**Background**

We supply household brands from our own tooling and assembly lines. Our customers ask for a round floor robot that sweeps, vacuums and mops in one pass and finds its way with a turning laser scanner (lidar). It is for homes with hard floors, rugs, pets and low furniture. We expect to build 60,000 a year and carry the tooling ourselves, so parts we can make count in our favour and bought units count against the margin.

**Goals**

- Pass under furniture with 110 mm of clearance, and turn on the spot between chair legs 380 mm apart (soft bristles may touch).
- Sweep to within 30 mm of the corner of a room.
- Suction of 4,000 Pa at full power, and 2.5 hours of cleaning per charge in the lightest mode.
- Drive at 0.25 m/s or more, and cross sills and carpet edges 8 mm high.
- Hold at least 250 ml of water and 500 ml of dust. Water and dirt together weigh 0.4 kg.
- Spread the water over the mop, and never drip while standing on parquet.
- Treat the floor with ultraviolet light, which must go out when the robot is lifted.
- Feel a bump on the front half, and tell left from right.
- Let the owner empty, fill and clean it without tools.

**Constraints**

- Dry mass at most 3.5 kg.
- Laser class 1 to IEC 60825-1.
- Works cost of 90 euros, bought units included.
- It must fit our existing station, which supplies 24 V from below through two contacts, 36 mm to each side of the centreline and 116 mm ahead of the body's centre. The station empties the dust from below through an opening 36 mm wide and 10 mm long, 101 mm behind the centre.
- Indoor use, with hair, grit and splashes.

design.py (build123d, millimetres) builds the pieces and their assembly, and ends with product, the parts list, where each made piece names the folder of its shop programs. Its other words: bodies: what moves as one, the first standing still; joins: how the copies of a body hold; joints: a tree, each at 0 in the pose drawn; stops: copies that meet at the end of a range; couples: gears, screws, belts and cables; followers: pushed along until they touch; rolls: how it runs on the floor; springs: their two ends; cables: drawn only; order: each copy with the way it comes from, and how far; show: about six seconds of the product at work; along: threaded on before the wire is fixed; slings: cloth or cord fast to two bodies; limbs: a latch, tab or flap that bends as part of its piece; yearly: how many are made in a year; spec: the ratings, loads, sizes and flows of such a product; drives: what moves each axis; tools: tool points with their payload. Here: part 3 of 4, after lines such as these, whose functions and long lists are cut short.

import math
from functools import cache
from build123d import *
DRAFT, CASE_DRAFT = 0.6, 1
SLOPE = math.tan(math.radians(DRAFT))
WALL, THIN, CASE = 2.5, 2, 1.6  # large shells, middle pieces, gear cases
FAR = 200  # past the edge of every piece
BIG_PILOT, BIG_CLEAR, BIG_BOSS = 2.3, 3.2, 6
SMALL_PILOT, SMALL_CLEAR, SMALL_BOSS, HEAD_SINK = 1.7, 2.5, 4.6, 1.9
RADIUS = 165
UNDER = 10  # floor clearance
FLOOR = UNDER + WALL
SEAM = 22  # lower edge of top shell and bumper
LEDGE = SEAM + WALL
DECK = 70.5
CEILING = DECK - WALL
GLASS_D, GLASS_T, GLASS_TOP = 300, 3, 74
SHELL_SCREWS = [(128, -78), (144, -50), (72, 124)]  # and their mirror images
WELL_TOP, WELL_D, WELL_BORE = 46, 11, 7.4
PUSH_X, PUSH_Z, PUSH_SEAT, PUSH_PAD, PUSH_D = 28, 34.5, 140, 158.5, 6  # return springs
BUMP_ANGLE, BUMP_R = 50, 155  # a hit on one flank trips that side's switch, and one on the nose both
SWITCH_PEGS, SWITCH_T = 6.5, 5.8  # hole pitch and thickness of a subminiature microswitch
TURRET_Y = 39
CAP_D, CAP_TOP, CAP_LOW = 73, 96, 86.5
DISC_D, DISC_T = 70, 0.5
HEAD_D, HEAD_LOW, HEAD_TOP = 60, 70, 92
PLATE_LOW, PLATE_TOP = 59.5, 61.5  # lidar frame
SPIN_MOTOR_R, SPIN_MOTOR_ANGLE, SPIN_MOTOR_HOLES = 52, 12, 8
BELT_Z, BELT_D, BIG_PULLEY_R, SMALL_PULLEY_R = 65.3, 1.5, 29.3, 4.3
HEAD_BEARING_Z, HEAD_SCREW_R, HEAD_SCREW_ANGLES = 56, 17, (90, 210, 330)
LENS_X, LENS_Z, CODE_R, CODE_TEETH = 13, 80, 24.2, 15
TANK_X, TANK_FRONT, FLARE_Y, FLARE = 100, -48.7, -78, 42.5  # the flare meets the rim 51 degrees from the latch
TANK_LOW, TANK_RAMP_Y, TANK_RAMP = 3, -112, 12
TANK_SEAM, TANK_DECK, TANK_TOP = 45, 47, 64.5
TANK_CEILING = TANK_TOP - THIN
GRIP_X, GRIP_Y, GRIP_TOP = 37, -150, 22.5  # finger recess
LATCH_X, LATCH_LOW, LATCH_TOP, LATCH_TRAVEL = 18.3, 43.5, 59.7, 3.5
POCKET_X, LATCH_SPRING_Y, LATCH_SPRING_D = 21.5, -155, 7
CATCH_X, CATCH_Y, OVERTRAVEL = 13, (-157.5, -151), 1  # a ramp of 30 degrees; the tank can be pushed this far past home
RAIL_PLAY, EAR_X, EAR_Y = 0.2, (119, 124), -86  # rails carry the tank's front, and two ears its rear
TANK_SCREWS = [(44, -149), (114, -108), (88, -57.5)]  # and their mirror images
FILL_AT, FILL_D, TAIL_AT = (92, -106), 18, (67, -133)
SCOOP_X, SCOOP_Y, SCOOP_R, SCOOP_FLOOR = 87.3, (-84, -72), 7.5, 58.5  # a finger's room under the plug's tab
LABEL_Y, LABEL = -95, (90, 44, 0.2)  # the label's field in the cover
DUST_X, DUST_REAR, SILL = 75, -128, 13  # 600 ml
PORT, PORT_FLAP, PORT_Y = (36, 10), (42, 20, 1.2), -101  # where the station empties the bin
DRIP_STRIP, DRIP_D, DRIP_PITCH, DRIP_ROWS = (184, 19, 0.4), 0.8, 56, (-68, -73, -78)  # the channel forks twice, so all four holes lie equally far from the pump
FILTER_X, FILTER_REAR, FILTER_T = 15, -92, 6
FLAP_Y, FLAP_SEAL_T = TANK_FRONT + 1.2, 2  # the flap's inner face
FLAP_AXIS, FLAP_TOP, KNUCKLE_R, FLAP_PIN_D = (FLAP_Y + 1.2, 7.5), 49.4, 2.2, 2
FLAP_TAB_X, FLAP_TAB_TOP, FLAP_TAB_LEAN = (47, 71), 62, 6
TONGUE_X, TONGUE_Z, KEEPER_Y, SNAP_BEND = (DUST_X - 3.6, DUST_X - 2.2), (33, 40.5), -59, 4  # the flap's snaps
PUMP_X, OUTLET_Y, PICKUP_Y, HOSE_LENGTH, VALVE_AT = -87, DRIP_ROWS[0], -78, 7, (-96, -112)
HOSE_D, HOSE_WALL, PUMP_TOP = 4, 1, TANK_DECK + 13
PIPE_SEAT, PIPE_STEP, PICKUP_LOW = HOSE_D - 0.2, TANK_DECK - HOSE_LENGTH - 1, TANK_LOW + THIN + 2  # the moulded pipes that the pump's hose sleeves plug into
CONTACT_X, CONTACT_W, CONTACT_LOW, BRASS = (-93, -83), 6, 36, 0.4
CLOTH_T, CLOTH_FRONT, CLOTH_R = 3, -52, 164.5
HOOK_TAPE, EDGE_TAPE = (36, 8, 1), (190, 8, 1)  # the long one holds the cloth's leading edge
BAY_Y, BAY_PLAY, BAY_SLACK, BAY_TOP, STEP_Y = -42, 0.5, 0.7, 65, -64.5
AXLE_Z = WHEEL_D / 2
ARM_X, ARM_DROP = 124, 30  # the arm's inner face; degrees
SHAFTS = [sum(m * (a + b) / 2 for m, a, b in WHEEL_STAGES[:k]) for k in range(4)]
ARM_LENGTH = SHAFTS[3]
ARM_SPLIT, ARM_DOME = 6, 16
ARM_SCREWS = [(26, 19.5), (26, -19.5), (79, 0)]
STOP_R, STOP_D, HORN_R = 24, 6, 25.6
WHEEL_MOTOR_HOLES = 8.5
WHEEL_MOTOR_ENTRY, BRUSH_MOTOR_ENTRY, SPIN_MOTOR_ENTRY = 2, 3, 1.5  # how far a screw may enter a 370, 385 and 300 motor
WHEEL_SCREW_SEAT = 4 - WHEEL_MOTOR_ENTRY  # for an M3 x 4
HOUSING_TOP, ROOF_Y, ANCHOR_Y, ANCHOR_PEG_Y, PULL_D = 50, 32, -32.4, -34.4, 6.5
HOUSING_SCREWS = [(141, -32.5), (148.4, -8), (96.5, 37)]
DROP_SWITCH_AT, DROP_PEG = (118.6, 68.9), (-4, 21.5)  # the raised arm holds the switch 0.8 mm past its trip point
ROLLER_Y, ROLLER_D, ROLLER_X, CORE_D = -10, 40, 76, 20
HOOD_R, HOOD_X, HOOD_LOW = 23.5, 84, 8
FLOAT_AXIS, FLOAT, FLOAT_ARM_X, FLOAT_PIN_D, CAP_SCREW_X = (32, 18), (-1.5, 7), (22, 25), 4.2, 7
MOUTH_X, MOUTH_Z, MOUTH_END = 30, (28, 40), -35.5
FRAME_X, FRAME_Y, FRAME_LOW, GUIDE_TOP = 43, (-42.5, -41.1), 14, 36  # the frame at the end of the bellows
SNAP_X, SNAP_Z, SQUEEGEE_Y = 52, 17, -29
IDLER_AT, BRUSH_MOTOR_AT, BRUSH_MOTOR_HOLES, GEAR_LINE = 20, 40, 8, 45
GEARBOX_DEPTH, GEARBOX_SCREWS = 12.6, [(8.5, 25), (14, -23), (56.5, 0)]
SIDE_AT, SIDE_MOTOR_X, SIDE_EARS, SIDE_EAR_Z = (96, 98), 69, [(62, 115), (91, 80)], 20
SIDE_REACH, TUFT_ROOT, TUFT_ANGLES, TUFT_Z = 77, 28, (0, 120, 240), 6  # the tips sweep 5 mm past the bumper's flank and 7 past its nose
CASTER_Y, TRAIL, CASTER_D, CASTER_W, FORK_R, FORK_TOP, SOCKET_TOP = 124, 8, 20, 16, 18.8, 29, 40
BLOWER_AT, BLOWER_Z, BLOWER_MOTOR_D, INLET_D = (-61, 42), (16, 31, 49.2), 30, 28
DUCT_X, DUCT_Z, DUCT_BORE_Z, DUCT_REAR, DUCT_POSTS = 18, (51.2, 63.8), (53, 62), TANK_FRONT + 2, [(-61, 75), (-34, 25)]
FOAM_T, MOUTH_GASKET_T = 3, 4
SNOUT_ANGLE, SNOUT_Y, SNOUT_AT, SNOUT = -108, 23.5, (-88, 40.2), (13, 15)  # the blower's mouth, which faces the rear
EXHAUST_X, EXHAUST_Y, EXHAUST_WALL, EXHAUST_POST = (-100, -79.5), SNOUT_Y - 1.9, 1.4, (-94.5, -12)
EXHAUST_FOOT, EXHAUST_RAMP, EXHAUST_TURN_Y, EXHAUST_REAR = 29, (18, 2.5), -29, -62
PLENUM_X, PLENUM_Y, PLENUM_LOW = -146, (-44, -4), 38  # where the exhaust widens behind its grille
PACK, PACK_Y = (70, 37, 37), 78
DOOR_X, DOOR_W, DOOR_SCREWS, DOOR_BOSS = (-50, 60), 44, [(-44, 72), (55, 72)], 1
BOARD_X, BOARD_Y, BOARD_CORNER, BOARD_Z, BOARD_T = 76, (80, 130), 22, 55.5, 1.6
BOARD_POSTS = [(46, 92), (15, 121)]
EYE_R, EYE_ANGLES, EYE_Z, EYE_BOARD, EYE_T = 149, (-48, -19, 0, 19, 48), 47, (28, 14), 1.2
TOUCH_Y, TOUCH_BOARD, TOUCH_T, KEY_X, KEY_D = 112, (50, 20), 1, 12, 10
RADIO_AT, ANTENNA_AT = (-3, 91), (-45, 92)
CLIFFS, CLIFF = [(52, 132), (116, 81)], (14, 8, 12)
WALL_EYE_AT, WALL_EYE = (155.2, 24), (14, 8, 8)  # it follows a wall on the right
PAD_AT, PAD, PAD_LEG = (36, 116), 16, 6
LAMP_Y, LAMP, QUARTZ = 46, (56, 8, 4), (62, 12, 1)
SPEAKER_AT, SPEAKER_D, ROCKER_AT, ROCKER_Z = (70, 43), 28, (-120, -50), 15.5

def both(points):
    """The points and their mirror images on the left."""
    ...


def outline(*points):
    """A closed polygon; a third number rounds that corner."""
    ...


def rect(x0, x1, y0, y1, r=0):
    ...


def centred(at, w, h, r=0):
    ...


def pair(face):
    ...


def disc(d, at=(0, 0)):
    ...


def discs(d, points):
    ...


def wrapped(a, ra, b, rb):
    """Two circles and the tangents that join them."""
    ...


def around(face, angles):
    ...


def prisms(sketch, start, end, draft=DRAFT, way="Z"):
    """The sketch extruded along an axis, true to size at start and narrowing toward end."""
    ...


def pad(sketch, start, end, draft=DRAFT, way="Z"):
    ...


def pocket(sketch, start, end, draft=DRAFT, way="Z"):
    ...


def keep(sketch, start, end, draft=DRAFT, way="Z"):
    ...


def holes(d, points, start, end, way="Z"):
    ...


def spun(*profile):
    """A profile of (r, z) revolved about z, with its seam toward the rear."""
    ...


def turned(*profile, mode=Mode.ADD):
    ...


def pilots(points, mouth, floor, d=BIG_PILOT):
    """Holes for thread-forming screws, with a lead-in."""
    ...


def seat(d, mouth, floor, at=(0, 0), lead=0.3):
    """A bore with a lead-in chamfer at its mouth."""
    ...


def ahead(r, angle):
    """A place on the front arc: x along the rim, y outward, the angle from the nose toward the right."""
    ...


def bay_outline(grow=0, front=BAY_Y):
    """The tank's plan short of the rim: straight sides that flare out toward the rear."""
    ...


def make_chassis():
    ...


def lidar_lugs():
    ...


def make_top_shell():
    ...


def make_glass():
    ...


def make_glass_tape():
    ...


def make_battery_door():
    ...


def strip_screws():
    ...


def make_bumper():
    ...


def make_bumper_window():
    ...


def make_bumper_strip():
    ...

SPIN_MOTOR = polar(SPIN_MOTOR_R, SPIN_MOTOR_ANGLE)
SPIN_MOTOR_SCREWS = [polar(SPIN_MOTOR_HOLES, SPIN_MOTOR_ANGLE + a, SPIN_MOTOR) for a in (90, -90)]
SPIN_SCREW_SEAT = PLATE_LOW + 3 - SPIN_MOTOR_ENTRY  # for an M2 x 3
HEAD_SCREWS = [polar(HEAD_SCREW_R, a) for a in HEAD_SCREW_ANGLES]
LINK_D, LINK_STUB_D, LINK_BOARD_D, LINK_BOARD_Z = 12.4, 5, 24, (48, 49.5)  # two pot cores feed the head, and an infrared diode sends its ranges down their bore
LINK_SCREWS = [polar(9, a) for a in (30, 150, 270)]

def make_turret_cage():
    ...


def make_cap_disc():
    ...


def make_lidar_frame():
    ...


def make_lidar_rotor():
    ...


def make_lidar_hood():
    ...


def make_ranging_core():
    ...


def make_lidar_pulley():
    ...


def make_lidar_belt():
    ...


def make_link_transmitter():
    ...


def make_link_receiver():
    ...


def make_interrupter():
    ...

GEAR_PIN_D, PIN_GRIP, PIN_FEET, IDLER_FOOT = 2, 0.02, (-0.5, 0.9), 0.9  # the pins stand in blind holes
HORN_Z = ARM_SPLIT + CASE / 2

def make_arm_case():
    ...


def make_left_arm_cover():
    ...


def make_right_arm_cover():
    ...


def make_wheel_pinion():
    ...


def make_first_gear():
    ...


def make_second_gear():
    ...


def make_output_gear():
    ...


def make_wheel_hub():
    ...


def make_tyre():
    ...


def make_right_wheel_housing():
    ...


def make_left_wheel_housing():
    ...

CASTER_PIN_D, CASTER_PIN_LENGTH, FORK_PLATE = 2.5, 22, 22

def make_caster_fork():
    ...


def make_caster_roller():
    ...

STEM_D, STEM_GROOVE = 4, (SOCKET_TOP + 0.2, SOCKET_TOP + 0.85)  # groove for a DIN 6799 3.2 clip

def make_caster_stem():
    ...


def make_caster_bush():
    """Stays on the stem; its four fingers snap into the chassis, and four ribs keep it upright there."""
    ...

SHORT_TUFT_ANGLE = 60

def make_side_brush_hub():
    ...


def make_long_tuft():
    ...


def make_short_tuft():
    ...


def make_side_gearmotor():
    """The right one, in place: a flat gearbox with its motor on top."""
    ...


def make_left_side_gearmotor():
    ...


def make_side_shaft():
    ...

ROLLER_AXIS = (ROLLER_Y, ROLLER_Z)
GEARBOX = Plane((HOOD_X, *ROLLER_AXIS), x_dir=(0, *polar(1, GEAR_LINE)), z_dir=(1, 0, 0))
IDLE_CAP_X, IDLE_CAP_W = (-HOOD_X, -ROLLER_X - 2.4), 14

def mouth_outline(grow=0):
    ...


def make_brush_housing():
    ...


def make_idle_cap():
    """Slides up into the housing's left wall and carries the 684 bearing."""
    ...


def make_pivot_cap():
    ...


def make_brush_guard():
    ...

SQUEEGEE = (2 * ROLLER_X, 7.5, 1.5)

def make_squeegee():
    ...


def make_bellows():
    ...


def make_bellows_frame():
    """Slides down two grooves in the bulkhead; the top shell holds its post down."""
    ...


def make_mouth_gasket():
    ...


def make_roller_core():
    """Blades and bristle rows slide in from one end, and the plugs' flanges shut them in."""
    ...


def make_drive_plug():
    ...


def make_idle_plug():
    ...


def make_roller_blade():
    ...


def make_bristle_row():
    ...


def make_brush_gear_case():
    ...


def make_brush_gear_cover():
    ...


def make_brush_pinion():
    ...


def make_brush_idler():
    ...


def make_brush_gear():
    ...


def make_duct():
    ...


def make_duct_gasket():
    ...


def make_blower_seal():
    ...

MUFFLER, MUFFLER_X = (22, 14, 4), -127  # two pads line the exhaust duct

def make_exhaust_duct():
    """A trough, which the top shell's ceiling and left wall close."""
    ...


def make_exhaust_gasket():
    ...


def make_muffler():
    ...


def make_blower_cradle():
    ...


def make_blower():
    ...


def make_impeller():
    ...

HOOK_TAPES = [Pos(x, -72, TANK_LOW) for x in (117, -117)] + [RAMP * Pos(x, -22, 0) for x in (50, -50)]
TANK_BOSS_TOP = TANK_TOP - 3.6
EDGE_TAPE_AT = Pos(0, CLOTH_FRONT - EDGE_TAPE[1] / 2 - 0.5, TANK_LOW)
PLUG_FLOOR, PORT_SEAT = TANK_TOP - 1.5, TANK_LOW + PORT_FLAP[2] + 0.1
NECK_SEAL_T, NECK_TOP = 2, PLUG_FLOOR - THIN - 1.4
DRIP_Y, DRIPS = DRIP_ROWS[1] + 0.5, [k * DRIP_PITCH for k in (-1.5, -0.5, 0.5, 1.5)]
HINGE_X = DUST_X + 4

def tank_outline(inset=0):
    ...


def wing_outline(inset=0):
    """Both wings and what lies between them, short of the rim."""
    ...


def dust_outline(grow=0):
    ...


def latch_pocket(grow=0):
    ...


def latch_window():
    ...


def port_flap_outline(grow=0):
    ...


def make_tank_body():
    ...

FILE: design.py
def make_tank_deck():
    screws = both(TANK_SCREWS)
    with BuildPart() as deck:
        pad(tank_outline().cut(dust_outline(), (latch_pocket() & disc(2 * (RADIUS - THIN))).face(), latch_window()), TANK_SEAM, TANK_DECK, 0)
        pad([*pair(rect(TANK_X - 1, TANK_X + 2.8, FLARE_Y + 2, TANK_FRONT - 1, 0.9)), *pair(rect(*EAR_X, EAR_Y - 16, EAR_Y, 1.5))], TANK_SEAM, TANK_DECK, 0)  # rails and ears
        water = lambda more: tank_outline(THIN + more).cut(dust_outline(THIN - 0.4 + more), latch_pocket(THIN - 0.2 + more))
        pad(water(0.15).cut(water(1.35)), TANK_SEAM, TANK_SEAM - 1.5, 0)  # the tongue that locates the weld
        pad(discs(SMALL_BOSS + 0.4, screws), TANK_DECK, TANK_BOSS_TOP)
        gusset = prisms(outline((-4.4, TANK_DECK), (4.4, TANK_DECK), (2, TANK_BOSS_TOP - 2), (-2, TANK_BOSS_TOP - 2)), -1, 1, 0, "Y")[0] & prisms(centred((0, 0), 10, 1.4), TANK_DECK, TANK_TOP)[0]
        add([Pos(*at) * gusset for at in screws[:4]])
        pilots(screws, TANK_BOSS_TOP, TANK_DECK, SMALL_PILOT)
        pad(disc(FILL_D + 4.8, FILL_AT), TANK_DECK, NECK_TOP)
        pocket(disc(FILL_D, FILL_AT), NECK_TOP, TANK_SEAM)
        # the pump's cradle and pickup pipe, seats for its hoses and the air valve, and the contacts' pegs
        pad([centred((PUMP_X + x, PICKUP_Y - 8), 1.4, 16) for x in (7.85, -7.85)], TANK_DECK, TANK_DECK + 3, 0)
        pad(disc(7.4, (PUMP_X, PICKUP_Y)), TANK_SEAM, PICKUP_LOW)
        pocket(disc(3.9, (PUMP_X, PICKUP_Y)), PICKUP_LOW, PIPE_STEP)
        seat(PIPE_SEAT, TANK_DECK, PIPE_STEP, (PUMP_X, PICKUP_Y), 0.5)
        seat(PIPE_SEAT, TANK_DECK, TANK_SEAM, (PUMP_X, OUTLET_Y), 0.5)
        holes(3.8, [VALVE_AT], TANK_SEAM, TANK_DECK)
        pad(discs(2.05, [(x, TANK_FRONT - 4.6) for x in CONTACT_X]), TANK_DECK, TANK_DECK + 1.5, 0)
    return deck.part


@cache
def tank_cover_skin():
    return prisms(tank_outline(), TANK_DECK, TANK_TOP)[0]


def plug_outline(grow=0):
    return wrapped(FILL_AT, FILL_D / 2 + 3.5 + grow, TAIL_AT, 5 + grow)


def plug_tab(grow=0):
    return wrapped(FILL_AT, 7 + grow, (SCOOP_X, SCOOP_Y[0] + 1), 6 + grow)


def scoop_outline(grow=0):
    return wrapped((SCOOP_X, SCOOP_Y[0]), SCOOP_R + grow, (SCOOP_X, SCOOP_Y[1]), SCOOP_R + grow)


def outlet_outline():
    return centred((BLOWER_AT[0] + 1, sum(DUCT_BORE_Z) / 2 + 0.25), 2 * DUCT_X - 7, 8.5, 2)


def make_tank_cover():
    screws = both(TANK_SCREWS)
    filter_box = lambda grow: rect(-DUST_X - grow, FILTER_X + grow, FILTER_REAR - grow, TANK_FRONT)
    with BuildPart() as cover:
        add(tank_cover_skin())
        inside = tank_outline(THIN)
        dust = (dust_outline() & inside).face()
        rooms = [inside.cut(dust_outline(CASE), latch_pocket(CASE)), latch_pocket() & inside, dust.cut(filter_box(CASE)), filter_box(0) & inside]
        pocket(rooms, TANK_DECK, TANK_CEILING)
        pad(rect(-0.9, 0.9, GRIP_Y + 1, DUST_REAR - 1), TANK_CEILING, TANK_DECK)  # parts the filler's room from the pump's
        pad(rect(0.15 - DUST_X, DUST_X - 0.15, TANK_FRONT - THIN, TANK_FRONT), TANK_DECK, TANK_SEAM, 0)  # the lintel on which the flap seals
        # ribs on all four sides back the filter against the suction
        stops = [rect(x - 0.6, x + 0.6, FILTER_REAR - 0.5, FILTER_REAR + 12) for x in (-60, -30, 0)]
        stops += [rect(x - 0.6, x + 0.6, TANK_FRONT - 9, TANK_FRONT - 1.5) for x in (-41, -15, 9)]
        stops += [centred((x, y), 6, 1.2) for x, y in ((2.5 - DUST_X, -57), (2.5 - DUST_X, -73), (FILTER_X - 2.5, -73))]
        pad(stops, TANK_CEILING, TANK_DECK + FILTER_T)
        pad(rect(PUMP_X - 0.6, PUMP_X + 0.6, PICKUP_Y - 18, OUTLET_Y), TANK_CEILING, PUMP_TOP + 0.1, 0)  # holds the pump down
        pad(discs(8, screws), TANK_CEILING, TANK_BOSS_TOP, 0)
        holes(4.8, screws, TANK_TOP, TANK_BOSS_TOP + CASE)
        holes(SMALL_CLEAR, screws, TANK_BOSS_TOP, TANK_TOP)
        pad(plug_outline(THIN), TANK_CEILING, PLUG_FLOOR - THIN, 0)
        pad(scoop_outline(CASE), TANK_CEILING, SCOOP_FLOOR - CASE)
        pocket([plug_outline(0.3), plug_tab(0.3)], TANK_TOP, PLUG_FLOOR, 0)
        pocket(scoop_outline(), TANK_TOP, SCOOP_FLOOR)
        pocket(centred((0, LABEL_Y), *LABEL[:2], 3), TANK_TOP, TANK_TOP - LABEL[2], 0)
        pocket(centred((SCOOP_X + 5, TANK_FRONT - 1), 6, 4), TANK_DECK, TANK_DECK + 2, 0)  # drains the filler's room
        holes(FILL_D + 0.6, [FILL_AT], PLUG_FLOOR - THIN, TANK_TOP)
        holes(3, [TAIL_AT], PLUG_FLOOR - THIN, TANK_TOP)
        pocket(latch_window(), TANK_DECK, LATCH_TOP + 0.3)
        pocket(rect(-CATCH_X - 0.4, CATCH_X + 0.4, CATCH_Y[0] - 0.3, CATCH_Y[1] + 0.3), TANK_CEILING, TANK_TOP, 0)
        pocket([centred((x, TANK_FRONT - 1), CONTACT_W + 0.4, 4) for x in CONTACT_X], TANK_DECK, TANK_DECK + BRASS + 0.4, 0)
        pocket(outlet_outline(), TANK_FRONT + 1, TANK_FRONT - 2.6, 0, "Y")
    return cover.part


def make_latch():
    back, flange, face, part_line = GRIP_Y - 0.5, -161, -164, CATCH_Y[0]
    guide, tray = POCKET_X - 0.5, LATCH_LOW + THIN
    with BuildPart() as latch:
        body = rect(-guide, guide, 36, TANK_CEILING)
        pad(body, part_line, back, way="Y")
        pad(body, part_line, flange, way="Y")
        pad(rect(-LATCH_X, LATCH_X, LATCH_LOW, LATCH_TOP), flange, face, 0, "Y")
        pad(rect(-LATCH_X, LATCH_X, 32.5, 37, 1), flange, flange + 1.6, 0, "Y")  # the apron that covers the window's foot
        pad(outline((part_line, TANK_CEILING - 1), (CATCH_Y[1], TANK_CEILING - 1), (CATCH_Y[1], TANK_TOP), (part_line + 0.8, CEILING - 0.2), (part_line, CEILING - 0.2)), -CATCH_X, CATCH_X, 0, "X")
        pocket([centred((x, TANK_TOP + 2), 5.6, 8) for x in (-8, 0, 8)], back, part_line + THIN, way="Y")  # the ramp is four ribs
        pocket(rect(2.8 - LATCH_X, LATCH_X - 2.8, tray, LATCH_TOP + 0.1), face, back - THIN, way="Y")  # finger tray
        pocket(disc(100, (0, tray + 49.2)) & rect(-9, 9, 0, tray + 1), face, back - 4, way="Y")
        pocket([rect(-4, 4, 30, LATCH_LOW), *pair(rect(5.6, guide - THIN, 30, LATCH_LOW))], back, flange + 1.6, way="Y")
        pocket(pair(rect(LATCH_X - 0.8, guide - 1.6, LATCH_LOW + THIN, LATCH_TOP)), back, flange + 3, way="Y")
    return latch.part


def make_fill_plug():
    with BuildPart() as plug:
        pad([plug_outline(), plug_tab()], PLUG_FLOOR, TANK_TOP, 0)
        add(Pos(*FILL_AT) * spun((FILL_D / 2 + 0.3, PLUG_FLOOR), (FILL_D / 2 + 0.3, PLUG_FLOOR - 8), (FILL_D / 2 - 0.6, PLUG_FLOOR - 9), (FILL_D / 2 - 1.6, PLUG_FLOOR - 9), (FILL_D / 2 - 1.8, PLUG_FLOOR)))
        add(Pos(*TAIL_AT) * spun((0, PLUG_FLOOR), (1.5, PLUG_FLOOR), (1.5, PLUG_FLOOR - 5), (2.2, PLUG_FLOOR - 5.4), (1, PLUG_FLOOR - 9), (1, PLUG_FLOOR - 13), (0, PLUG_FLOOR - 13)))
    return plug.part


def make_neck_seal():
    """Keeps spilt water from running between the filler's neck and the cover."""
    return tube(FILL_D + 5.6, FILL_D + 0.6, NECK_SEAL_T)


def make_flap_seal():
    """A face gasket, which the snaps squeeze by two fifths."""
    opening = lambda grow: rect(-DUST_X - grow, DUST_X + grow, SILL - grow, TANK_SEAM + grow, 0.5 + grow / 2)
    with BuildPart() as seal:
        extrude(opening(2.8).cut(opening(0.3)), FLAP_SEAL_T, dir=(0, 0, 1))
    return seal.part


def make_port_flap():
    with BuildPart() as flap:
        extrude(port_flap_outline(), PORT_FLAP[2], dir=(0, 0, 1))
    return flap.part


def make_drip_strip():
    with BuildPart() as film:
        extrude(centred((0, 0), *DRIP_STRIP[:2], 1).cut(*discs(DRIP_D, [(x, DRIP_ROWS[2] - DRIP_Y) for x in DRIPS])), DRIP_STRIP[2], dir=(0, 0, 1))
    return film.part


def flap_tab(rear):
    """The tab leans away from the tank, and leaves a fingertip room behind it."""
    face = FLAP_Y + THIN
    return outline((face - rear, FLAP_TOP), (face, FLAP_TOP), (face + FLAP_TAB_LEAN, FLAP_TAB_TOP), (face + FLAP_TAB_LEAN - rear, FLAP_TAB_TOP))


def make_dust_flap():
    face, (a, b) = FLAP_Y + THIN, TONGUE_X
    with BuildPart() as flap:
        pad(rect(-HINGE_X, HINGE_X, FLAP_AXIS[1], FLAP_TOP), FLAP_Y, face, 0, "Y")
        pad(disc(2 * KNUCKLE_R - 0.1, FLAP_AXIS), -HINGE_X, HINGE_X, 0, "X")
        pad(flap_tab(THIN), *FLAP_TAB_X, 0, "X")
        pad(rect(-HINGE_X, HINGE_X, FLAP_TOP - 1.2, FLAP_TOP), FLAP_Y, TANK_FRONT, 0, "Y")  # the stop that saves the seal
        pad([centred((0, z), 2 * a - 4, 1.3) for z in (SILL + 1.8, TANK_SEAM - 1.8)], FLAP_Y, FLAP_Y - 6, way="Y")  # ribs keep it flat on the seal
        pad(mouth_outline(1.3), FLAP_Y, FLAP_Y - 6, way="Y")  # a spout keeps the dust from falling back
        pocket(mouth_outline(), face, FLAP_Y - 6, way="Y")
        tongue = outline((a - 0.2, FLAP_Y), (b, FLAP_Y), (b, KEEPER_Y + 0.1), (b + 0.8, KEEPER_Y - 0.7), (b + 0.8, KEEPER_Y - 1.2), (b - 0.4, KEEPER_Y - 3.6), (a, KEEPER_Y - 3.6))
        pad(pair(tongue), *TONGUE_Z, 0)
        for side in (1, -1):
            holes(FLAP_PIN_D + 0.2, [FLAP_AXIS], side * HINGE_X, side * (HINGE_X - 6.5), "X")
    return flap.part


def filter_tab(grow=0):
    return centred((FILTER_X - 2, FILTER_REAR + 24), 1 + grow, 14 + grow)


def make_filter_screen():
    """Washable mesh in a frame, clipped under the cartridge, which keeps hair and fluff out of the pleats."""
    x0, x1, y0, y1 = 0.6 - DUST_X, FILTER_X - 0.6, FILTER_REAR + 0.6, TANK_FRONT - THIN - 0.6
    with BuildPart() as screen:
        pad(rect(x0, x1, y0, y1, 1).cut(rect(x0 + 3, x1 - 3, y0 + 3, y1 - 3), filter_tab(0.1)), TANK_SEAM, TANK_DECK, 0)
        pad([rect(x0 + 2, x1 - 2.5, y - 0.4, y + 0.4) for y in range(FILTER_REAR + 6, int(y1) - 4, 3)], TANK_SEAM, TANK_SEAM + 0.5, 0)
    return screen.part


def make_filter():
    """A cartridge that is pulled out through the flap."""
    # Its box squeezes the foam rim from 4 to 3 mm; it is drawn nearly as fitted
    x0, x1, y0, y1 = -DUST_X, FILTER_X, FILTER_REAR, TANK_FRONT - THIN
    with BuildPart() as cartridge:
        pad(rect(x0 - 0.35, x1 + 0.35, y0 - 0.35, y1 + 0.35).cut(rect(x0 + 3, x1 - 3, y0 + 3, y1 - 3)), TANK_DECK, TANK_DECK + FILTER_T, 0)
        pad([rect(x - 0.9, x + 0.9, y0 + 2, y1 - 2) for x in range(x0 + 6, x1 - 4, 4)], TANK_DECK + 0.5, TANK_DECK + FILTER_T - 0.5, 0)
        pad(filter_tab(), TANK_DECK, TANK_DECK - 7, 0)
    return cartridge.part


def cloth_outline():
    """Flat, with the knee at y = 0."""
    plan = bay_outline(-1, CLOTH_FRONT).fuse(wing_outline(-0.5)) & disc(2 * CLOTH_R)
    return Pos(0, -TANK_RAMP_Y) * plan.face().cut(port_flap_outline(1.5)).face()


CLOTH_KNEE_R = 6


def make_cloth():
    centre = (TANK_RAMP_Y + CLOTH_KNEE_R * math.tan(math.radians(TANK_RAMP / 2)), TANK_LOW + CLOTH_KNEE_R)
    allowance = math.radians(TANK_RAMP) * (CLOTH_KNEE_R + 0.43 * CLOTH_T)
    flat = Pos(0, centre[0] - allowance / 2) * cloth_outline()
    with BuildPart() as cloth:
        pad(flat & rect(-FAR, FAR, centre[0], 0), TANK_LOW - CLOTH_T, TANK_LOW, 0)
        knee = Axis((0, *centre), (1, 0, 0))
        add(Solid.revolve(cloth.faces().sort_by(Axis.Y)[0], TANK_RAMP, Axis((0, *centre), (-1, 0, 0))))
        keep(flat, -1, TANK_SEAM, 0)
        rear = Pos(0, allowance) * (flat & rect(-FAR, FAR, -FAR, centre[0] - allowance)).face()
        add(prisms(rear, TANK_LOW - CLOTH_T, TANK_LOW, 0)[0].rotate(knee, -TANK_RAMP))
    return cloth.part


def make_hook_tape(size=HOOK_TAPE):
    with BuildPart() as tape:
        pad(centred((0, 0), *size[:2]), -0.2, size[2] - 0.2, 0)
    return tape.part


CONTACT_TAB, CONTACT_HOLE = 7, 4.6  # behind the tank's face


def make_tank_contact():
    """z = 0 is the deck, y = 0 the tank's face."""
    low = CONTACT_LOW - TANK_DECK
    with BuildPart() as contact:
        pad(outline((-CONTACT_TAB, 0), (BRASS, 0, BRASS), (BRASS, low), (2 * BRASS, low), (2 * BRASS, BRASS, 2 * BRASS), (-CONTACT_TAB, BRASS)), -CONTACT_W / 2, CONTACT_W / 2, 0, "X")
        holes(2, [(0, -CONTACT_HOLE)], 0, BRASS)
    return contact.part


def make_pump():
    with BuildPart() as pump:
        pad(rect(-7, 7, PICKUP_Y - 22, OUTLET_Y + 5, 1.5), TANK_DECK, PUMP_TOP, 0)
        add([Pos(0, y) * spun((0, TANK_DECK), (1.15, TANK_DECK), (1.15, TANK_DECK - 5.8), (0.85, TANK_DECK - HOSE_LENGTH), (0, TANK_DECK - HOSE_LENGTH)) for y in (OUTLET_Y, PICKUP_Y)])
        holes(1.2, [(0, OUTLET_Y), (0, PICKUP_Y)], TANK_DECK - HOSE_LENGTH, TANK_DECK + 5)
        holes(1.2, [(0, TANK_DECK + 4.4)], PICKUP_Y, OUTLET_Y, "Y")
    return pump.part


def tube(outer, inner, length):
    with BuildPart() as piece:
        with BuildSketch():
            Circle(outer / 2)
            Circle(inner / 2, mode=Mode.SUBTRACT)
        extrude(amount=length)
    return piece.part


def make_hose():
    return tube(HOSE_D, HOSE_D - 2 * HOSE_WALL, HOSE_LENGTH)


def make_air_valve():
    with BuildPart() as valve:
        turned((0, TANK_SEAM - 3), (0.6, TANK_SEAM - 3), (2, TANK_SEAM - 0.5), (2, TANK_DECK), (3.2, TANK_DECK), (3.2, TANK_DECK + 1), (1, TANK_DECK + 1), (1, TANK_SEAM - 0.5), (0, TANK_SEAM - 2.4))
    return valve.part


# ---------------------------------------------------------------- springs

# Each is drawn as its envelope at the fitted length; the wheel spring's hooks reach 7 mm further, round the anchor peg and the horn
WHEEL_SPRING = dict(wire=0.8, outer=PULL_D, active_coils=50, free_length=50.5, fitted_length=ARM_LENGTH - 2 - ANCHOR_Y, ends="hooks")  # 7.5 N at the wheel, and 5.5 N at full drop
BUMPER_SPRING = dict(wire=0.5, outer=PUSH_D, active_coils=11, free_length=22, fitted_length=PUSH_PAD - PUSH_SEAT, ends="closed")
LATCH_SPRING = dict(wire=0.55, outer=LATCH_SPRING_D, active_coils=9, free_length=27, fitted_length=LATCH_LOW - GRIP_TOP - THIN, ends="closed")


def coil(spring):
    return tube(spring["outer"], spring["outer"] - 2 * spring["wire"], spring["fitted_length"])


def make_wheel_spring():
    return coil(WHEEL_SPRING)


def make_bumper_spring():
    return coil(BUMPER_SPRING)


def make_latch_spring():
    return coil(LATCH_SPRING)


# ---------------------------------------------------------------- boards and contacts


def main_board_corners():
    (y0, y1), x, c = BOARD_Y, BOARD_X, BOARD_CORNER
    return [(-x, y0), (x, y0), (x, y1 - c), (x - c, y1), (c - x, y1), (-x, y1 - c)]


def make_main_board():
    with BuildPart() as board:
        pad(outline(*main_board_corners()), 0, BOARD_T, 0)
        holes(BIG_CLEAR, both(BOARD_POSTS), 0, BOARD_T)
    return board.part


def eye_board_corners():
    x, y = EYE_BOARD[0] / 2, EYE_BOARD[1] / 2
    return [(-x, -y), (x, -y), (x, y), (0.8, y), (0.8, y - 2.2), (-0.8, y - 2.2), (-0.8, y), (-x, y)]


def make_sensor_board():
    with BuildPart() as board:
        pad(outline(*eye_board_corners()), 0, EYE_T, 0)
        holes(2.7, [(0, 0)], 0, EYE_T)
    return board.part


def touch_board_corners():
    x, y = TOUCH_BOARD[0] / 2, TOUCH_BOARD[1] / 2
    return [(2 - x, -y), (x - 2, -y), (x, 2 - y), (x, y - 2), (x - 2, y), (2 - x, y), (-x, y - 2), (-x, 2 - y)]


def make_touch_board():
    with BuildPart() as board:
        pad(outline(*touch_board_corners()), 0, TOUCH_T, 0)
    return board.part


PAD_FOLD = 3.5


def charging_pad(folded):
    """z = 0 is the chassis's underside. Its two legs pass through the floor and are folded over."""
    t, y = BRASS, PAD / 2
    straight = WALL + PAD_FOLD - 0.3
    leg = [(y, WALL, t), (y + PAD_FOLD, WALL), (y + PAD_FOLD, WALL + t), (y - t, WALL + t, 2 * t)] if folded else [(y, straight + t), (y - t, straight + t)]
    side = [(y, -t, 2 * t), *leg, (y - t, 0, t)]
    with BuildPart() as plate:
        pad(outline(*side, *[(-p[0], *p[1:]) for p in side[::-1]]), -PAD_LEG / 2, PAD_LEG / 2, 0, "X")
        pad(centred((0, 0), PAD, PAD - 4 * t, 1), -t, 0, 0)
    return plate.part


def make_charging_pad():
    return charging_pad(True)


# ---------------------------------------------------------------- bought units and standard parts


MOTOR_ROOM = 0.8  # between the longest screw's tip and the armature


def motor(d, length, pilot, shaft, screw, pitch, entry, encoder=False):
    """A brushed motor's can: z = 0 is its face, and the shaft points to +z."""
    with BuildPart() as can:
        turned((shaft / 2 + 0.03, 1.5), (pilot / 2, 1.5), (pilot / 2, 0), (d / 2, 0, 1), (d / 2, -length, 0.5), (shaft / 2 + 0.03, -length))
        holes(screw, [(0, pitch), (0, -pitch)], 0, -entry - MOTOR_ROOM)
        if encoder:
            pad(disc(d - 2).cut(disc(4)), -length, -length - 1.2, 0)
            pad(rect(-11, -7.5, -3, 3), -length - 1.2, -length - 4, 0)  # the socket
    return can.part


def rotor(shaft, length, tip, magnet=0):
    with BuildPart() as spindle:
        turned((0, tip), (shaft / 2 - 0.2, tip), (shaft / 2, tip - 0.2), (shaft / 2, -length), (0, -length))
        if magnet:
            pad(disc(shaft), -length, -length - 2, 0)
            pad(disc(magnet), -length - 2, -length - 4.5, 0)
    return spindle.part


def make_wheel_motor():
    return motor(24.4, 30.5, 6.4, 2, 3, WHEEL_MOTOR_HOLES, WHEEL_MOTOR_ENTRY, True)


def make_wheel_rotor():
    return rotor(2, 30.5, 5.6, 13)


def make_brush_motor():
    return motor(27.7, 38, 10, 2.3, 2.5, BRUSH_MOTOR_HOLES, BRUSH_MOTOR_ENTRY)


def make_brush_rotor():
    return rotor(2.3, 38, 11.6)


def make_lidar_motor():
    return motor(24.4, 12.3, 6.2, 2, 2, SPIN_MOTOR_HOLES, SPIN_MOTOR_ENTRY)


def make_lidar_motor_rotor():
    return rotor(2, 12.3, BELT_Z + 2 - PLATE_LOW)


def make_microswitch():
    """It lies on z = 0 over two pegs; its button faces +y."""
    with BuildPart() as switch:
        pad(rect(-6.4, 6.4, -1.5, 5), 0, SWITCH_T, 0)
        pad([centred((x, -3), 0.6, 3) for x in (-5, 0, 5)], 2.4, 3.4, 0)
        holes(2.1, both([(SWITCH_PEGS / 2, 0)]), 0, SWITCH_T)
    return switch.part


LEVER_PIVOT, LEVER_TIP, LEVER_SWING = (-5.8, 5.4), (7, 10.25), 16
LEVER_HELD = 12.4  # how far the raised arm swings the drop switch's lever
RING_T = 0.3  # push-on rings, drawn without their teeth


def make_switch_lever():
    (x, y), (u, v) = LEVER_PIVOT, LEVER_TIP
    with BuildPart() as lever:
        pad([disc(0.76, LEVER_PIVOT), outline((x, y - 0.1), (u, v - 0.3), LEVER_TIP, (x, y + 0.2))], 1, 4.8, 0)
    return lever.part


def make_battery():
    with BuildPart() as pack:
        pad(rect(-PACK[1] / 2, PACK[1] / 2, 0, PACK[2], 9), -PACK[0] / 2, PACK[0] / 2, 0, "X")
    return pack.part


BATTERY_PAD = (50, 20, 2)


def make_battery_pad():
    with BuildPart() as foam:
        extrude(centred((0, 0), *BATTERY_PAD[:2], 3), BATTERY_PAD[2], dir=(0, 0, 1))
    return foam.part


def make_reflex_sensor(size):
    with BuildPart() as sensor:
        pad(centred((0, 0), *size[:2]), 0, size[2], 0)
        pad(discs(3.5, both([(3, 0)])), 0, -1, 0)
    return sensor.part


def make_lamp():
    with BuildPart() as lamp:
        pad(centred((0, 0), *LAMP[:2], 1), 0, -1.6, 0)
        pad([centred((x, 0), 3.5, 3.5) for x in (-21, -7, 7, 21)], -1.6, -LAMP[2], 0)
    return lamp.part


def make_quartz():
    with BuildPart() as pane:
        Box(*QUARTZ, align=(Align.CENTER, Align.CENTER, Align.MIN))
    return pane.part


def make_speaker():
    with BuildPart() as speaker:
        r = SPEAKER_D / 2
        turned((r - 2, 0), (r, 0), (r, 3), (8, 4.5), (8, 7), (0, 7), (0, 2), (r - 2, 1))
    return speaker.part


def make_rocker():
    with BuildPart() as switch:
        pad(centred((0, 0), 21, 15), 0, 2, 0)
        pad(centred((0, 0), 19, 12.7), 0, -11, 0)
        pocket(pair(rect(7.9, 10, -3, 3)), 0, -9.5, 0)
        pad(pair(outline((8.8, -9.5), (9.5, -9.5), (10.1, -3), (10.1, -2.05), (9.5, -2.05), (9.5, -1), (8.8, -1))), -2.5, 2.5, 0, "Y")  # its spring barbs
        pad([centred((x, 0), 0.8, 4.8) for x in (3.5, -3.5)], -11, -17.1, 0)
        pad(outline((-8.3, 2), (8.3, 2), (8.3, 5.1), (-8.3, 3.1)), -5, 5, 0, "Y")
    return switch.part


def make_antenna():
    with BuildPart() as foil:
        pad(centred((0, 0), 36, 9, 1), 0, -0.4, 0)
    return foil.part

def make_contact_block():
    """A block for two sprung pins that slides down into the bulkhead."""
    x = sum(CONTACT_X) / 2
    with BuildPart() as block:
        pad([rect(x - 9, x + 9, BAY_Y - 1.5, BAY_Y), rect(x - 6.9, x + 6.9, BAY_Y - 1, BAY_Y + 4), rect(x - 9, x + 9, BAY_Y + 2.9, BAY_Y + 5)], CONTACT_LOW, CONTACT_LOW + 8, 0)
        holes(2, [(at, CONTACT_LOW + 4) for at in CONTACT_X], BAY_Y - 2, BAY_Y + 6, "Y")
    return block.part


def make_contact_pin():
    with BuildPart() as pin:
        pad(disc(2, (0, CONTACT_LOW + 4)), BAY_Y + 7, TANK_FRONT + 2 * BRASS, 0, "Y")
    return pin.part


def make_screw(d, length, head, height, tapping=True):
    tip = (0.2, -length), (d / 2, 0.8 * d - length)
    with BuildPart() as screw:
        turned((0, -length), *(tip if tapping else ((d / 2 - 0.3, -length), (d / 2, 0.3 - length))), (d / 2, 0), (head / 2, 0), (head / 2, height * 0.55), (head / 3, height), (0, height))
        pocket(around(centred((0, 0), head / 2, head / 9), (0, 90)), height, height / 2, 0)
    return screw.part


def make_pin(d, length):
    with BuildPart() as pin:
        turned((0, 0), (0.4 * d, 0), (d / 2, d / 10), (d / 2, length - d / 10), (0.4 * d, length), (0, length))
    return pin.part


def make_bearing(bore, outside, width, split):
    """The inner and the outer ring."""
    return tube(split, bore, width), tube(outside, split + 0.1, width)


def make_clip():
    with BuildPart() as clip:
        pad(disc(7).cut(disc(3.2), outline((0, -1.3), (4, -2), (4, 2), (0, 1.3))), 0, 0.6, 0)
    return clip.part


# ---------------------------------------------------------------- assembly

SIDES = (1, -1)  # right, left
OVER = Rot(180, 0, 0)
ARMS = [Plane((side * ARM_X, ARM_LENGTH, AXLE_Z), x_dir=(0, -1, 0), z_dir=(side, 0, 0)).location for side in SIDES]
AXLES = [arm * Pos(ARM_LENGTH, 0, 0) for arm in ARMS]
TURRET = Pos(0, TURRET_Y, 0)
SPINNER = TURRET * Pos(*SPIN_MOTOR, 0) * Rot(0, 0, SPIN_MOTOR_ANGLE)
ROLLER = Pos(0, *ROLLER_AXIS)
BRUSH_DRIVE = GEARBOX.location
SWEEPERS = [Pos(side * SIDE_AT[0], SIDE_AT[1], 0) * Rot(0, 0, 30) for side in SIDES]
CASTER = Pos(0, CASTER_Y, 0)
CASTER_AXLE = Pos(0, CASTER_Y - TRAIL, CASTER_D / 2) * Rot(0, 90, 0)
BLOWER = Pos(*BLOWER_AT, 0)
EYES = [Pos(0, 0, EYE_Z) * ahead(EYE_R, a) for a in EYE_ANGLES]
BUMP_SWITCHES = [Pos(0, 0, LEDGE) * ahead(BUMP_R, side * BUMP_ANGLE) for side in SIDES]
DROP_SWITCHES = [Pos(*DROP_SWITCH_AT, HOUSING_TOP + SWITCH_T) * OVER, Pos(-DROP_SWITCH_AT[0], DROP_SWITCH_AT[1], HOUSING_TOP) * Rot(0, 0, 180)]
HELD = Pos(*LEVER_PIVOT, 0) * Rot(0, 0, -LEVER_HELD) * Pos(-LEVER_PIVOT[0], -LEVER_PIVOT[1], 0)
WALL_SENSOR = Plane((*WALL_EYE_AT, LEDGE + WALL_EYE[1] / 2), x_dir=(0, 1, 0), z_dir=(-1, 0, 0)).location
FORWARD = Rot(-90, 0, 0)  # turns z to +y
PULL_X, PULL_Z = ARM_X + HORN_Z, AXLE_Z + HORN_R

if __name__ == "__main__":
    big_screw, small_screw = make_screw(2.9, 9.5, 5.5, 2.4), make_screw(2.2, 6.5, 4.2, 1.8)
    middle_screw, long_screw = make_screw(2.2, 9.5, 4.2, 1.8), make_screw(2.2, 19, 4.2, 1.8)
    m3, m2_5, m2 = make_screw(3, 4, 5.6, 2.4, False), make_screw(2.5, 4, 5, 2.1, False), make_screw(2, 3, 4, 1.6, False)
    inner_688, outer_688 = make_bearing(8, 16, 5, 10.6)
    inner_684, outer_684 = make_bearing(4, 9, 4, 5.6)
    inner_6804, outer_6804 = make_bearing(20, 32, 7, 23.8)
    arm_case, wheel_motor, wheel_rotor, wheel_pinion = make_arm_case(), make_wheel_motor(), make_wheel_rotor(), make_wheel_pinion()
    first_gear, second_gear, output_gear, gear_pin = make_first_gear(), make_second_gear(), make_output_gear(), make_pin(GEAR_PIN_D, 16)
    wheel_hub, tyre, wheel_spring, microswitch = make_wheel_hub(), make_tyre(), make_wheel_spring(), make_microswitch()
    switch_lever, bumper_spring, glass_tape = make_switch_lever(), make_bumper_spring(), make_glass_tape()
    side_shaft, side_hub, long_tuft, short_tuft = make_side_shaft(), make_side_brush_hub(), make_long_tuft(), make_short_tuft()
    blade, bristle_row, sensor_board, cliff_sensor = make_roller_blade(), make_bristle_row(), make_sensor_board(), make_reflex_sensor(CLIFF)
    charging_pad_, tank_contact, hose, hook_tape, flap_pin = make_charging_pad(), make_tank_contact(), make_hose(), make_hook_tape(), make_pin(FLAP_PIN_D, 10)
    contact_pin, muffler, peg_ring, bearing_ring = make_contact_pin(), make_muffler(), tube(6, 1.96, RING_T), tube(16, 12.6, RING_T)
    idle_bearing = ROLLER * Pos(IDLE_CAP_X[1] - 4, 0, 0) * Rot(0, 90, 0)
    assembly = Compound(children=[
        make_chassis(),  # Chassis-1
        make_top_shell(),  # Top shell-1
        *[Pos(*at, WELL_TOP - WALL) * OVER * big_screw for at in both(SHELL_SCREWS)],  # Shell screw
        Pos(0, 0, GLASS_TOP - GLASS_T) * make_glass(),  # Glass-1
        *[Pos(0, 0, DECK) * Rot(0, 0, a) * glass_tape for a in range(45, 360, 90)],  # Glass tape
        make_bumper(),  # Bumper-1
        make_bumper_window(),  # Bumper window-1
        make_bumper_strip(),  # Bumper strip-1
        *[Pos(*at, SEAM - 1.6) * OVER * small_screw for at in strip_screws()],  # Strip screw
        *[Pos(side * PUSH_X, PUSH_SEAT, PUSH_Z) * FORWARD * bumper_spring for side in SIDES],  # Bumper spring
        *[place * microswitch for place in BUMP_SWITCHES],  # Bump switch
        *[place * switch_lever for place in BUMP_SWITCHES],  # Bump switch lever
        TURRET * make_turret_cage(),  # Turret cage-1
        TURRET * Pos(0, 0, CAP_TOP - DISC_T) * make_cap_disc(),  # Cap disc-1
        TURRET * make_lidar_frame(),  # Lidar frame-1
        *[TURRET * Pos(*at, PLATE_LOW) * OVER * middle_screw for at in lidar_lugs()],  # Lidar screw
        TURRET * Pos(0, 0, HEAD_BEARING_Z) * outer_6804,  # Head bearing outer ring-1
        TURRET * Pos(0, 0, HEAD_BEARING_Z) * inner_6804,  # Head bearing inner ring-1
        TURRET * make_link_transmitter(),  # Link transmitter-1
        TURRET * make_link_receiver(),  # Link receiver-1
        *[TURRET * Pos(*at, LINK_BOARD_Z[0]) * OVER * small_screw for at in LINK_SCREWS],  # Link screw
        TURRET * Pos(0, -CODE_R, 0) * make_interrupter(),  # Interrupter-1
        TURRET * make_lidar_rotor(),  # Lidar rotor-1
        TURRET * make_ranging_core(),  # Ranging core-1
        TURRET * make_lidar_hood(),  # Lidar hood-1
        *[TURRET * Pos(*at, HEAD_LOW + THIN + 1.5) * middle_screw for at in HEAD_SCREWS],  # Hood screw
        SPINNER * Pos(0, 0, PLATE_LOW) * make_lidar_motor(),  # Lidar motor-1
        SPINNER * Pos(0, 0, PLATE_LOW) * make_lidar_motor_rotor(),  # Lidar motor rotor-1
        *[TURRET * Pos(*at, SPIN_SCREW_SEAT) * m2 for at in SPIN_MOTOR_SCREWS],  # Lidar motor screw
        SPINNER * make_lidar_pulley(),  # Lidar pulley-1
        TURRET * make_lidar_belt(),  # Lidar belt-1
        *[arm * arm_case for arm in ARMS],  # Arm case
        ARMS[0] * make_right_arm_cover(),  # Right arm cover-1
        ARMS[1] * make_left_arm_cover(),  # Left arm cover-1
        *[arm * Pos(*at, ARM_SPLIT + CASE) * small_screw for arm in ARMS for at in ARM_SCREWS],  # Arm screw
        *[arm * wheel_motor for arm in ARMS],  # Wheel motor
        *[arm * wheel_rotor for arm in ARMS],  # Wheel motor rotor
        *[arm * Pos(0, side * WHEEL_MOTOR_HOLES, WHEEL_SCREW_SEAT) * m3 for arm in ARMS for side in SIDES],  # Wheel motor screw
        *[arm * Pos(0, 0, 2) * wheel_pinion for arm in ARMS],  # Wheel pinion
        *[arm * Pos(s, 0, z) * gear_pin for arm in ARMS for s, z in zip(SHAFTS[1:], PIN_FEET)],  # Gear pin
        *[arm * Pos(SHAFTS[1], 0, 2.2) * first_gear for arm in ARMS],  # First gear
        *[arm * Pos(SHAFTS[2], 0, ARM_SPLIT) * second_gear for arm in ARMS],  # Second gear
        *[axle * output_gear for axle in AXLES],  # Output gear
        *[axle * Pos(0, 0, -5) * outer_688 for axle in AXLES],  # Wheel bearing outer ring
        *[axle * Pos(0, 0, -5) * inner_688 for axle in AXLES],  # Wheel bearing inner ring
        *[axle * Pos(0, 0, -5 - RING_T) * bearing_ring for axle in AXLES],  # Bearing ring
        *[axle * wheel_hub for axle in AXLES],  # Wheel hub
        *[axle * tyre for axle in AXLES],  # Tyre
        *[axle * Pos(0, 0, -16) * OVER * big_screw for axle in AXLES],  # Wheel screw
        make_right_wheel_housing(),  # Right wheel housing-1
        make_left_wheel_housing(),  # Left wheel housing-1
        *[Pos(*at, AXLE_Z + THIN) * big_screw for at in both(HOUSING_SCREWS)],  # Housing screw
        *[Pos(side * PULL_X, ANCHOR_Y, PULL_Z) * FORWARD * wheel_spring for side in SIDES],  # Wheel spring
        *[place * microswitch for place in DROP_SWITCHES],  # Drop switch
        *[place * HELD * switch_lever for place in DROP_SWITCHES],  # Drop switch lever
        *[place * Pos(-SWITCH_PEGS / 2, 0, z) * peg_ring for place, z in zip(BUMP_SWITCHES + DROP_SWITCHES, (SWITCH_T, SWITCH_T, -RING_T, SWITCH_T))],  # Switch ring
        CASTER * make_caster_fork(),  # Caster fork-1
        CASTER * make_caster_stem(),  # Caster stem-1
        CASTER * make_caster_bush(),  # Caster bush-1
        CASTER * Pos(0, 0, STEM_GROOVE[0]) * make_clip(),  # Caster clip-1
        CASTER_AXLE * make_caster_roller(),  # Caster roller-1
        CASTER_AXLE * Pos(0, 0, -CASTER_PIN_LENGTH / 2) * make_pin(CASTER_PIN_D, CASTER_PIN_LENGTH),  # Caster pin-1
        make_side_gearmotor(),  # Right side gearmotor-1
        make_left_side_gearmotor(),  # Left side gearmotor-1
        *[Pos(*at, SIDE_EAR_Z + THIN) * small_screw for at in both(SIDE_EARS)],  # Gearmotor screw
        SWEEPERS[0] * side_shaft,  # Right side shaft-1
        SWEEPERS[1] * side_shaft,  # Left side shaft-1
        *[place * side_hub for place in SWEEPERS],  # Side brush hub
        *[place * Rot(0, 0, a) * long_tuft for place in SWEEPERS for a in TUFT_ANGLES],  # Long tuft
        *[place * Rot(0, 0, SHORT_TUFT_ANGLE) * short_tuft for place in SWEEPERS],  # Short tuft
        make_brush_housing(),  # Brush housing-1
        Pos(0, FLOAT_AXIS[0], FLOAT_AXIS[1] + 2.3) * make_pivot_cap(),  # Pivot cap-1
        *[Pos(side * CAP_SCREW_X, FLOAT_AXIS[0], FLOAT_AXIS[1] + 2.3 + THIN) * small_screw for side in SIDES],  # Pivot cap screw
        make_brush_guard(),  # Brush guard-1
        Pos(0, SQUEEGEE_Y, HOOD_LOW - SQUEEGEE[1]) * Rot(90, 0, 0) * make_squeegee(),  # Squeegee-1
        make_bellows(),  # Bellows-1
        make_bellows_frame(),  # Bellows frame-1
        Pos(0, FRAME_Y[0], sum(MOUTH_Z) / 2) * Rot(90, 0, 0) * make_mouth_gasket(),  # Mouth gasket-1
        ROLLER * make_roller_core(),  # Roller core-1
        *[ROLLER * Rot(a, 0, 0) * blade for a in (0, 180)],  # Roller blade
        *[ROLLER * Rot(a, 0, 0) * bristle_row for a in (90, 270)],  # Bristle row
        Plane((ROLLER_X, *ROLLER_AXIS), x_dir=(0, 1, 0), z_dir=(1, 0, 0)).location * make_drive_plug(),  # Drive plug-1
        Plane((-ROLLER_X, *ROLLER_AXIS), x_dir=(0, 1, 0), z_dir=(-1, 0, 0)).location * make_idle_plug(),  # Idle plug-1
        make_idle_cap(),  # Idle cap-1
        idle_bearing * outer_684,  # Idle bearing outer ring-1
        idle_bearing * inner_684,  # Idle bearing inner ring-1
        BRUSH_DRIVE * make_brush_gear_case(),  # Brush gear case-1
        BRUSH_DRIVE * make_brush_gear_cover(),  # Brush gear cover-1
        *[BRUSH_DRIVE * Pos(*at, GEARBOX_DEPTH + CASE) * long_screw for at in GEARBOX_SCREWS[:2]],  # Gearbox screw
        BRUSH_DRIVE * Pos(*GEARBOX_SCREWS[2], GEARBOX_DEPTH + CASE) * small_screw,  # Gear cover screw-1
        BRUSH_DRIVE * Pos(BRUSH_MOTOR_AT, 0, 0) * make_brush_motor(),  # Brush motor-1
        BRUSH_DRIVE * Pos(BRUSH_MOTOR_AT, 0, 0) * make_brush_rotor(),  # Brush motor rotor-1
        *[BRUSH_DRIVE * Pos(BRUSH_MOTOR_AT, side * BRUSH_MOTOR_HOLES, CASE) * m2_5 for side in SIDES],  # Brush motor screw
        BRUSH_DRIVE * Pos(BRUSH_MOTOR_AT, 0, 7.4) * Rot(0, 0, 180) * make_brush_pinion(),  # Brush pinion-1
        BRUSH_DRIVE * Pos(IDLER_AT, 0, IDLER_FOOT) * make_pin(GEAR_PIN_D, 12),  # Idler pin-1
        BRUSH_DRIVE * Pos(IDLER_AT, 0, 0) * Rot(0, 0, 180) * make_brush_idler(),  # Brush idler-1
        BRUSH_DRIVE * Rot(0, 0, 180) * make_brush_gear(),  # Brush gear-1
        BRUSH_DRIVE * Pos(0, 0, -5) * outer_688,  # Brush bearing outer ring-1
        BRUSH_DRIVE * Pos(0, 0, -5) * inner_688,  # Brush bearing inner ring-1
        BLOWER * make_blower_cradle(),  # Blower cradle-1
        BLOWER * make_blower(),  # Blower-1
        BLOWER * make_impeller(),  # Impeller-1
        BLOWER * Pos(0, 0, DUCT_Z[0] - FOAM_T) * make_blower_seal(),  # Blower seal-1
        make_exhaust_duct(),  # Exhaust duct-1
        Pos(SNOUT_AT[0], EXHAUST_Y - (CEILING - SNOUT_AT[1]) * SLOPE, SNOUT_AT[1]) * Rot(-DRAFT, 0, 0) * FORWARD * make_exhaust_gasket(),  # Exhaust gasket-1
        Pos(MUFFLER_X, EXHAUST_REAR + EXHAUST_WALL, CEILING - 8) * FORWARD * muffler,  # Muffler-1
        Plane((PLENUM_X - EXHAUST_WALL, sum(PLENUM_Y) / 2, CEILING - 12), x_dir=(0, 1, 0), z_dir=(-1, 0, 0)).location * muffler,  # Muffler-2
        make_duct(),  # Duct-1
        Pos(BLOWER_AT[0], DUCT_REAR, sum(DUCT_Z) / 2) * Rot(90, 0, 0) * make_duct_gasket(),  # Duct gasket-1
        *[Pos(*at, DUCT_Z[0] + THIN) * small_screw for at in DUCT_POSTS],  # Duct screw
        Pos(*EXHAUST_POST, DUCT_Z[0] + EXHAUST_WALL) * small_screw,  # Duct screw-3
        Pos(0, PACK_Y, FLOOR) * make_battery(),  # Battery-1
        Pos(0, PACK_Y, FLOOR + PACK[2]) * make_battery_pad(),  # Battery pad-1
        Pos(0, 0, UNDER) * make_battery_door(),  # Battery door-1
        *[Pos(*at, UNDER + HEAD_SINK) * OVER * small_screw for at in DOOR_SCREWS],  # Door screw
        Pos(0, 0, BOARD_Z) * make_main_board(),  # Main board-1
        *[Pos(*at, BOARD_Z + BOARD_T) * big_screw for at in both(BOARD_POSTS)],  # Board screw
        *[eye * sensor_board for eye in EYES],  # Sensor board
        *[eye * OVER * small_screw for eye in EYES],  # Sensor screw
        Pos(0, TOUCH_Y, GLASS_TOP - GLASS_T) * OVER * make_touch_board(),  # Touch board-1
        Pos(*ANTENNA_AT, CEILING) * make_antenna(),  # Antenna-1
        *[Pos(*at, FLOOR - 1) * cliff_sensor for at in both(CLIFFS)],  # Cliff sensor
        WALL_SENSOR * make_reflex_sensor(WALL_EYE),  # Wall sensor-1
        *[Pos(*at, UNDER) * charging_pad_ for at in both([PAD_AT])],  # Charging pad
        Pos(0, LAMP_Y, UNDER + 7) * make_lamp(),  # UV lamp-1
        Pos(0, LAMP_Y, UNDER) * make_quartz(),  # Lamp window-1
        Pos(*SPEAKER_AT, FLOOR) * make_speaker(),  # Speaker-1
        Pos(*ROCKER_AT, ROCKER_Z) * OVER * make_rocker(),  # Power switch-1
        make_contact_block(),  # Contact block-1
        *[Pos(x, 0, 0) * contact_pin for x in CONTACT_X],  # Contact pin
        make_tank_body(),  # Tank body-1
        make_tank_deck(),  # Tank deck-1
        make_tank_cover(),  # Tank cover-1
        *[Pos(*at, TANK_BOSS_TOP + CASE) * small_screw for at in both(TANK_SCREWS)],  # Tank screw
        make_latch(),  # Latch-1
        Pos(0, LATCH_SPRING_Y, GRIP_TOP + THIN) * make_latch_spring(),  # Latch spring-1
        make_fill_plug(),  # Fill plug-1
        Pos(*FILL_AT, PLUG_FLOOR - THIN - NECK_SEAL_T) * make_neck_seal(),  # Neck seal-1
        make_dust_flap(),  # Dust flap-1
        *[Pos(side * (HINGE_X + 4), *FLAP_AXIS) * Rot(0, -90 * side, 0) * flap_pin for side in SIDES],  # Flap pin
        Pos(0, FLAP_Y, 0) * Rot(90, 0, 0) * make_flap_seal(),  # Flap seal-1
        Pos(0, 0, PORT_SEAT - PORT_FLAP[2]) * make_port_flap(),  # Port flap-1
        Pos(0, DRIP_Y, TANK_LOW) * make_drip_strip(),  # Drip strip-1
        make_filter(),  # Filter-1
        make_filter_screen(),  # Filter screen-1
        Pos(PUMP_X, 0, 0) * make_pump(),  # Pump-1
        *[Pos(PUMP_X, y, TANK_DECK - HOSE_LENGTH) * hose for y in (OUTLET_Y, PICKUP_Y)],  # Hose
        Pos(*VALVE_AT, 0) * make_air_valve(),  # Air valve-1
        *[Pos(x, TANK_FRONT, TANK_DECK) * tank_contact for x in CONTACT_X],  # Tank contact
        *[place * hook_tape for place in HOOK_TAPES],  # Hook tape
        EDGE_TAPE_AT * make_hook_tape(EDGE_TAPE),  # Edge tape-1
        make_cloth(),  # Cloth-1
    ])


# ---------------------------------------------------------------- product

BLACK, MATT, GREY, WHITE = "#131315 plastic", "#222225 plastic", "#3a3b40 plastic", "#eeeee8 plastic"


def made(material, finish, *names, **more):
    return {name: {"folder": name.lower().replace(" ", "_"), "material": material, "finish": finish, **more} for name in names}


def bought(what, *names, **more):
    return {name: {"bought": what, **more} for name in names}


def tapped(d, pitch, y, entry):
    return [{"male": False, "d": d, "pitch": pitch, "from": [0, side * y, 0], "to": [0, side * y, -entry - MOTOR_ROOM]} for side in SIDES]


def copies(name, *numbers):
    return [f"{name}-{n}" for n in numbers]


def first(*names):
    return [f"{name}-1" for name in names]


def at(place, x=0, y=0, z=0):
    return [round(v, 3) for v in (place * Pos(x, y, z)).position]


def hinge(name, on, moves, point, axis, **more):
    return {"name": name, "type": "hinge", "on": on, "moves": moves, "at": list(point), "axis": list(axis), **more}


def put(names, way, travel=60):
    return {"put": [names] if isinstance(names, str) else names, "from": list(way), "travel": travel}


X, Y, Z, LEFT, REAR, DOWN = (1, 0, 0), (0, 1, 0), (0, 0, 1), (-1, 0, 0), (0, -1, 0), (0, 0, -1)
HANDS = [(1, "right", "Right", X, LEFT), (2, "left", "Left", LEFT, X)]
WHEEL_MOTOR, BRUSH_MOTOR = "RK-370 motor 12 V 4900 rpm 7 W with Hall encoder and knurled shaft", "RS-385 motor 14.4 V 8000 rpm 12 W with knurled shaft"
LIDAR_MOTOR, SWITCH = "RF-300 motor 5 V 2800 rpm 0.5 W with knurled shaft", "subminiature microswitch 30 V 0.1 A with hinge lever, tripping after 2 mm"
SIDE_MOTOR, BLOWER_UNIT = "geared motor 12 V 50:1 160 rpm 1.5 W with hollow hexagon shaft for a snap-in brush", "brushless blower motor 14.4 V 40 W 4000 Pa with impeller, scroll and driver"
FILTER_SET = "pleated HEPA filter cartridge 92 x 43 x 6 with foam rim, pull tab and clip-on mesh pre-filter"

pieces = {
    **made("ABS", MATT, "Chassis", "Battery door", "Bumper strip", "Right wheel housing", "Left wheel housing", "Arm case", "Wheel hub", "Brush housing", "Brush gear case", "Duct", "Exhaust duct", "Bellows frame", "Roller core", "Side brush hub"),
    **made("ABS", "#2b2b2e plastic", "Top shell", "Bumper"),
    **made("ABS", BLACK, "Lidar hood"),
    **made("ABS", GREY, "Brush guard", "Idle cap", "Drive plug", "Idle plug"),
    **made("ABS", "#f5a300 plastic", "Latch"),
    **made("PC", BLACK, "Turret cage", "Lidar frame", "Lidar rotor"),
    **made("PC", "#1a0d10 plastic", "Bumper window"),  # an infrared-passing grade
    **made("PC", "translucent #14225a plastic", "Tank body", "Tank deck", "Dust flap"),
    **made("PC", "clear #1c2f73", "Tank cover"),
    **made("acetal (POM)", WHITE, "Wheel pinion", "Second gear", "Brush pinion", "Brush gear", "Lidar pulley", "Pivot cap"),
    **made("acetal (POM)", GREY, "Caster roller", "Caster bush", "Right arm cover", "Left arm cover"),
    **made("PA6", "#e6dfc8 plastic", "First gear", "Output gear", "Brush idler"),
    **made("PA6", MATT, "Caster fork", "Brush gear cover"),
    **made("TPE", "black rubber", "Tyre", "Blower cradle"),
    **made("TPE", "#e2622b rubber", "Roller blade"),
    **made("silicone", "#19a7e0 rubber", "Fill plug"),
    **made("silicone", "#d8d8d4 rubber", "Hose", tube=4),
    **made("rubber EPDM", "black rubber", "Bellows", "Squeegee", "Port flap"),
    **made("PET", "clear", "Drip strip"),
    **made("foam", "#303030 foam", "Glass tape", "Blower seal", "Muffler", "Battery pad"),
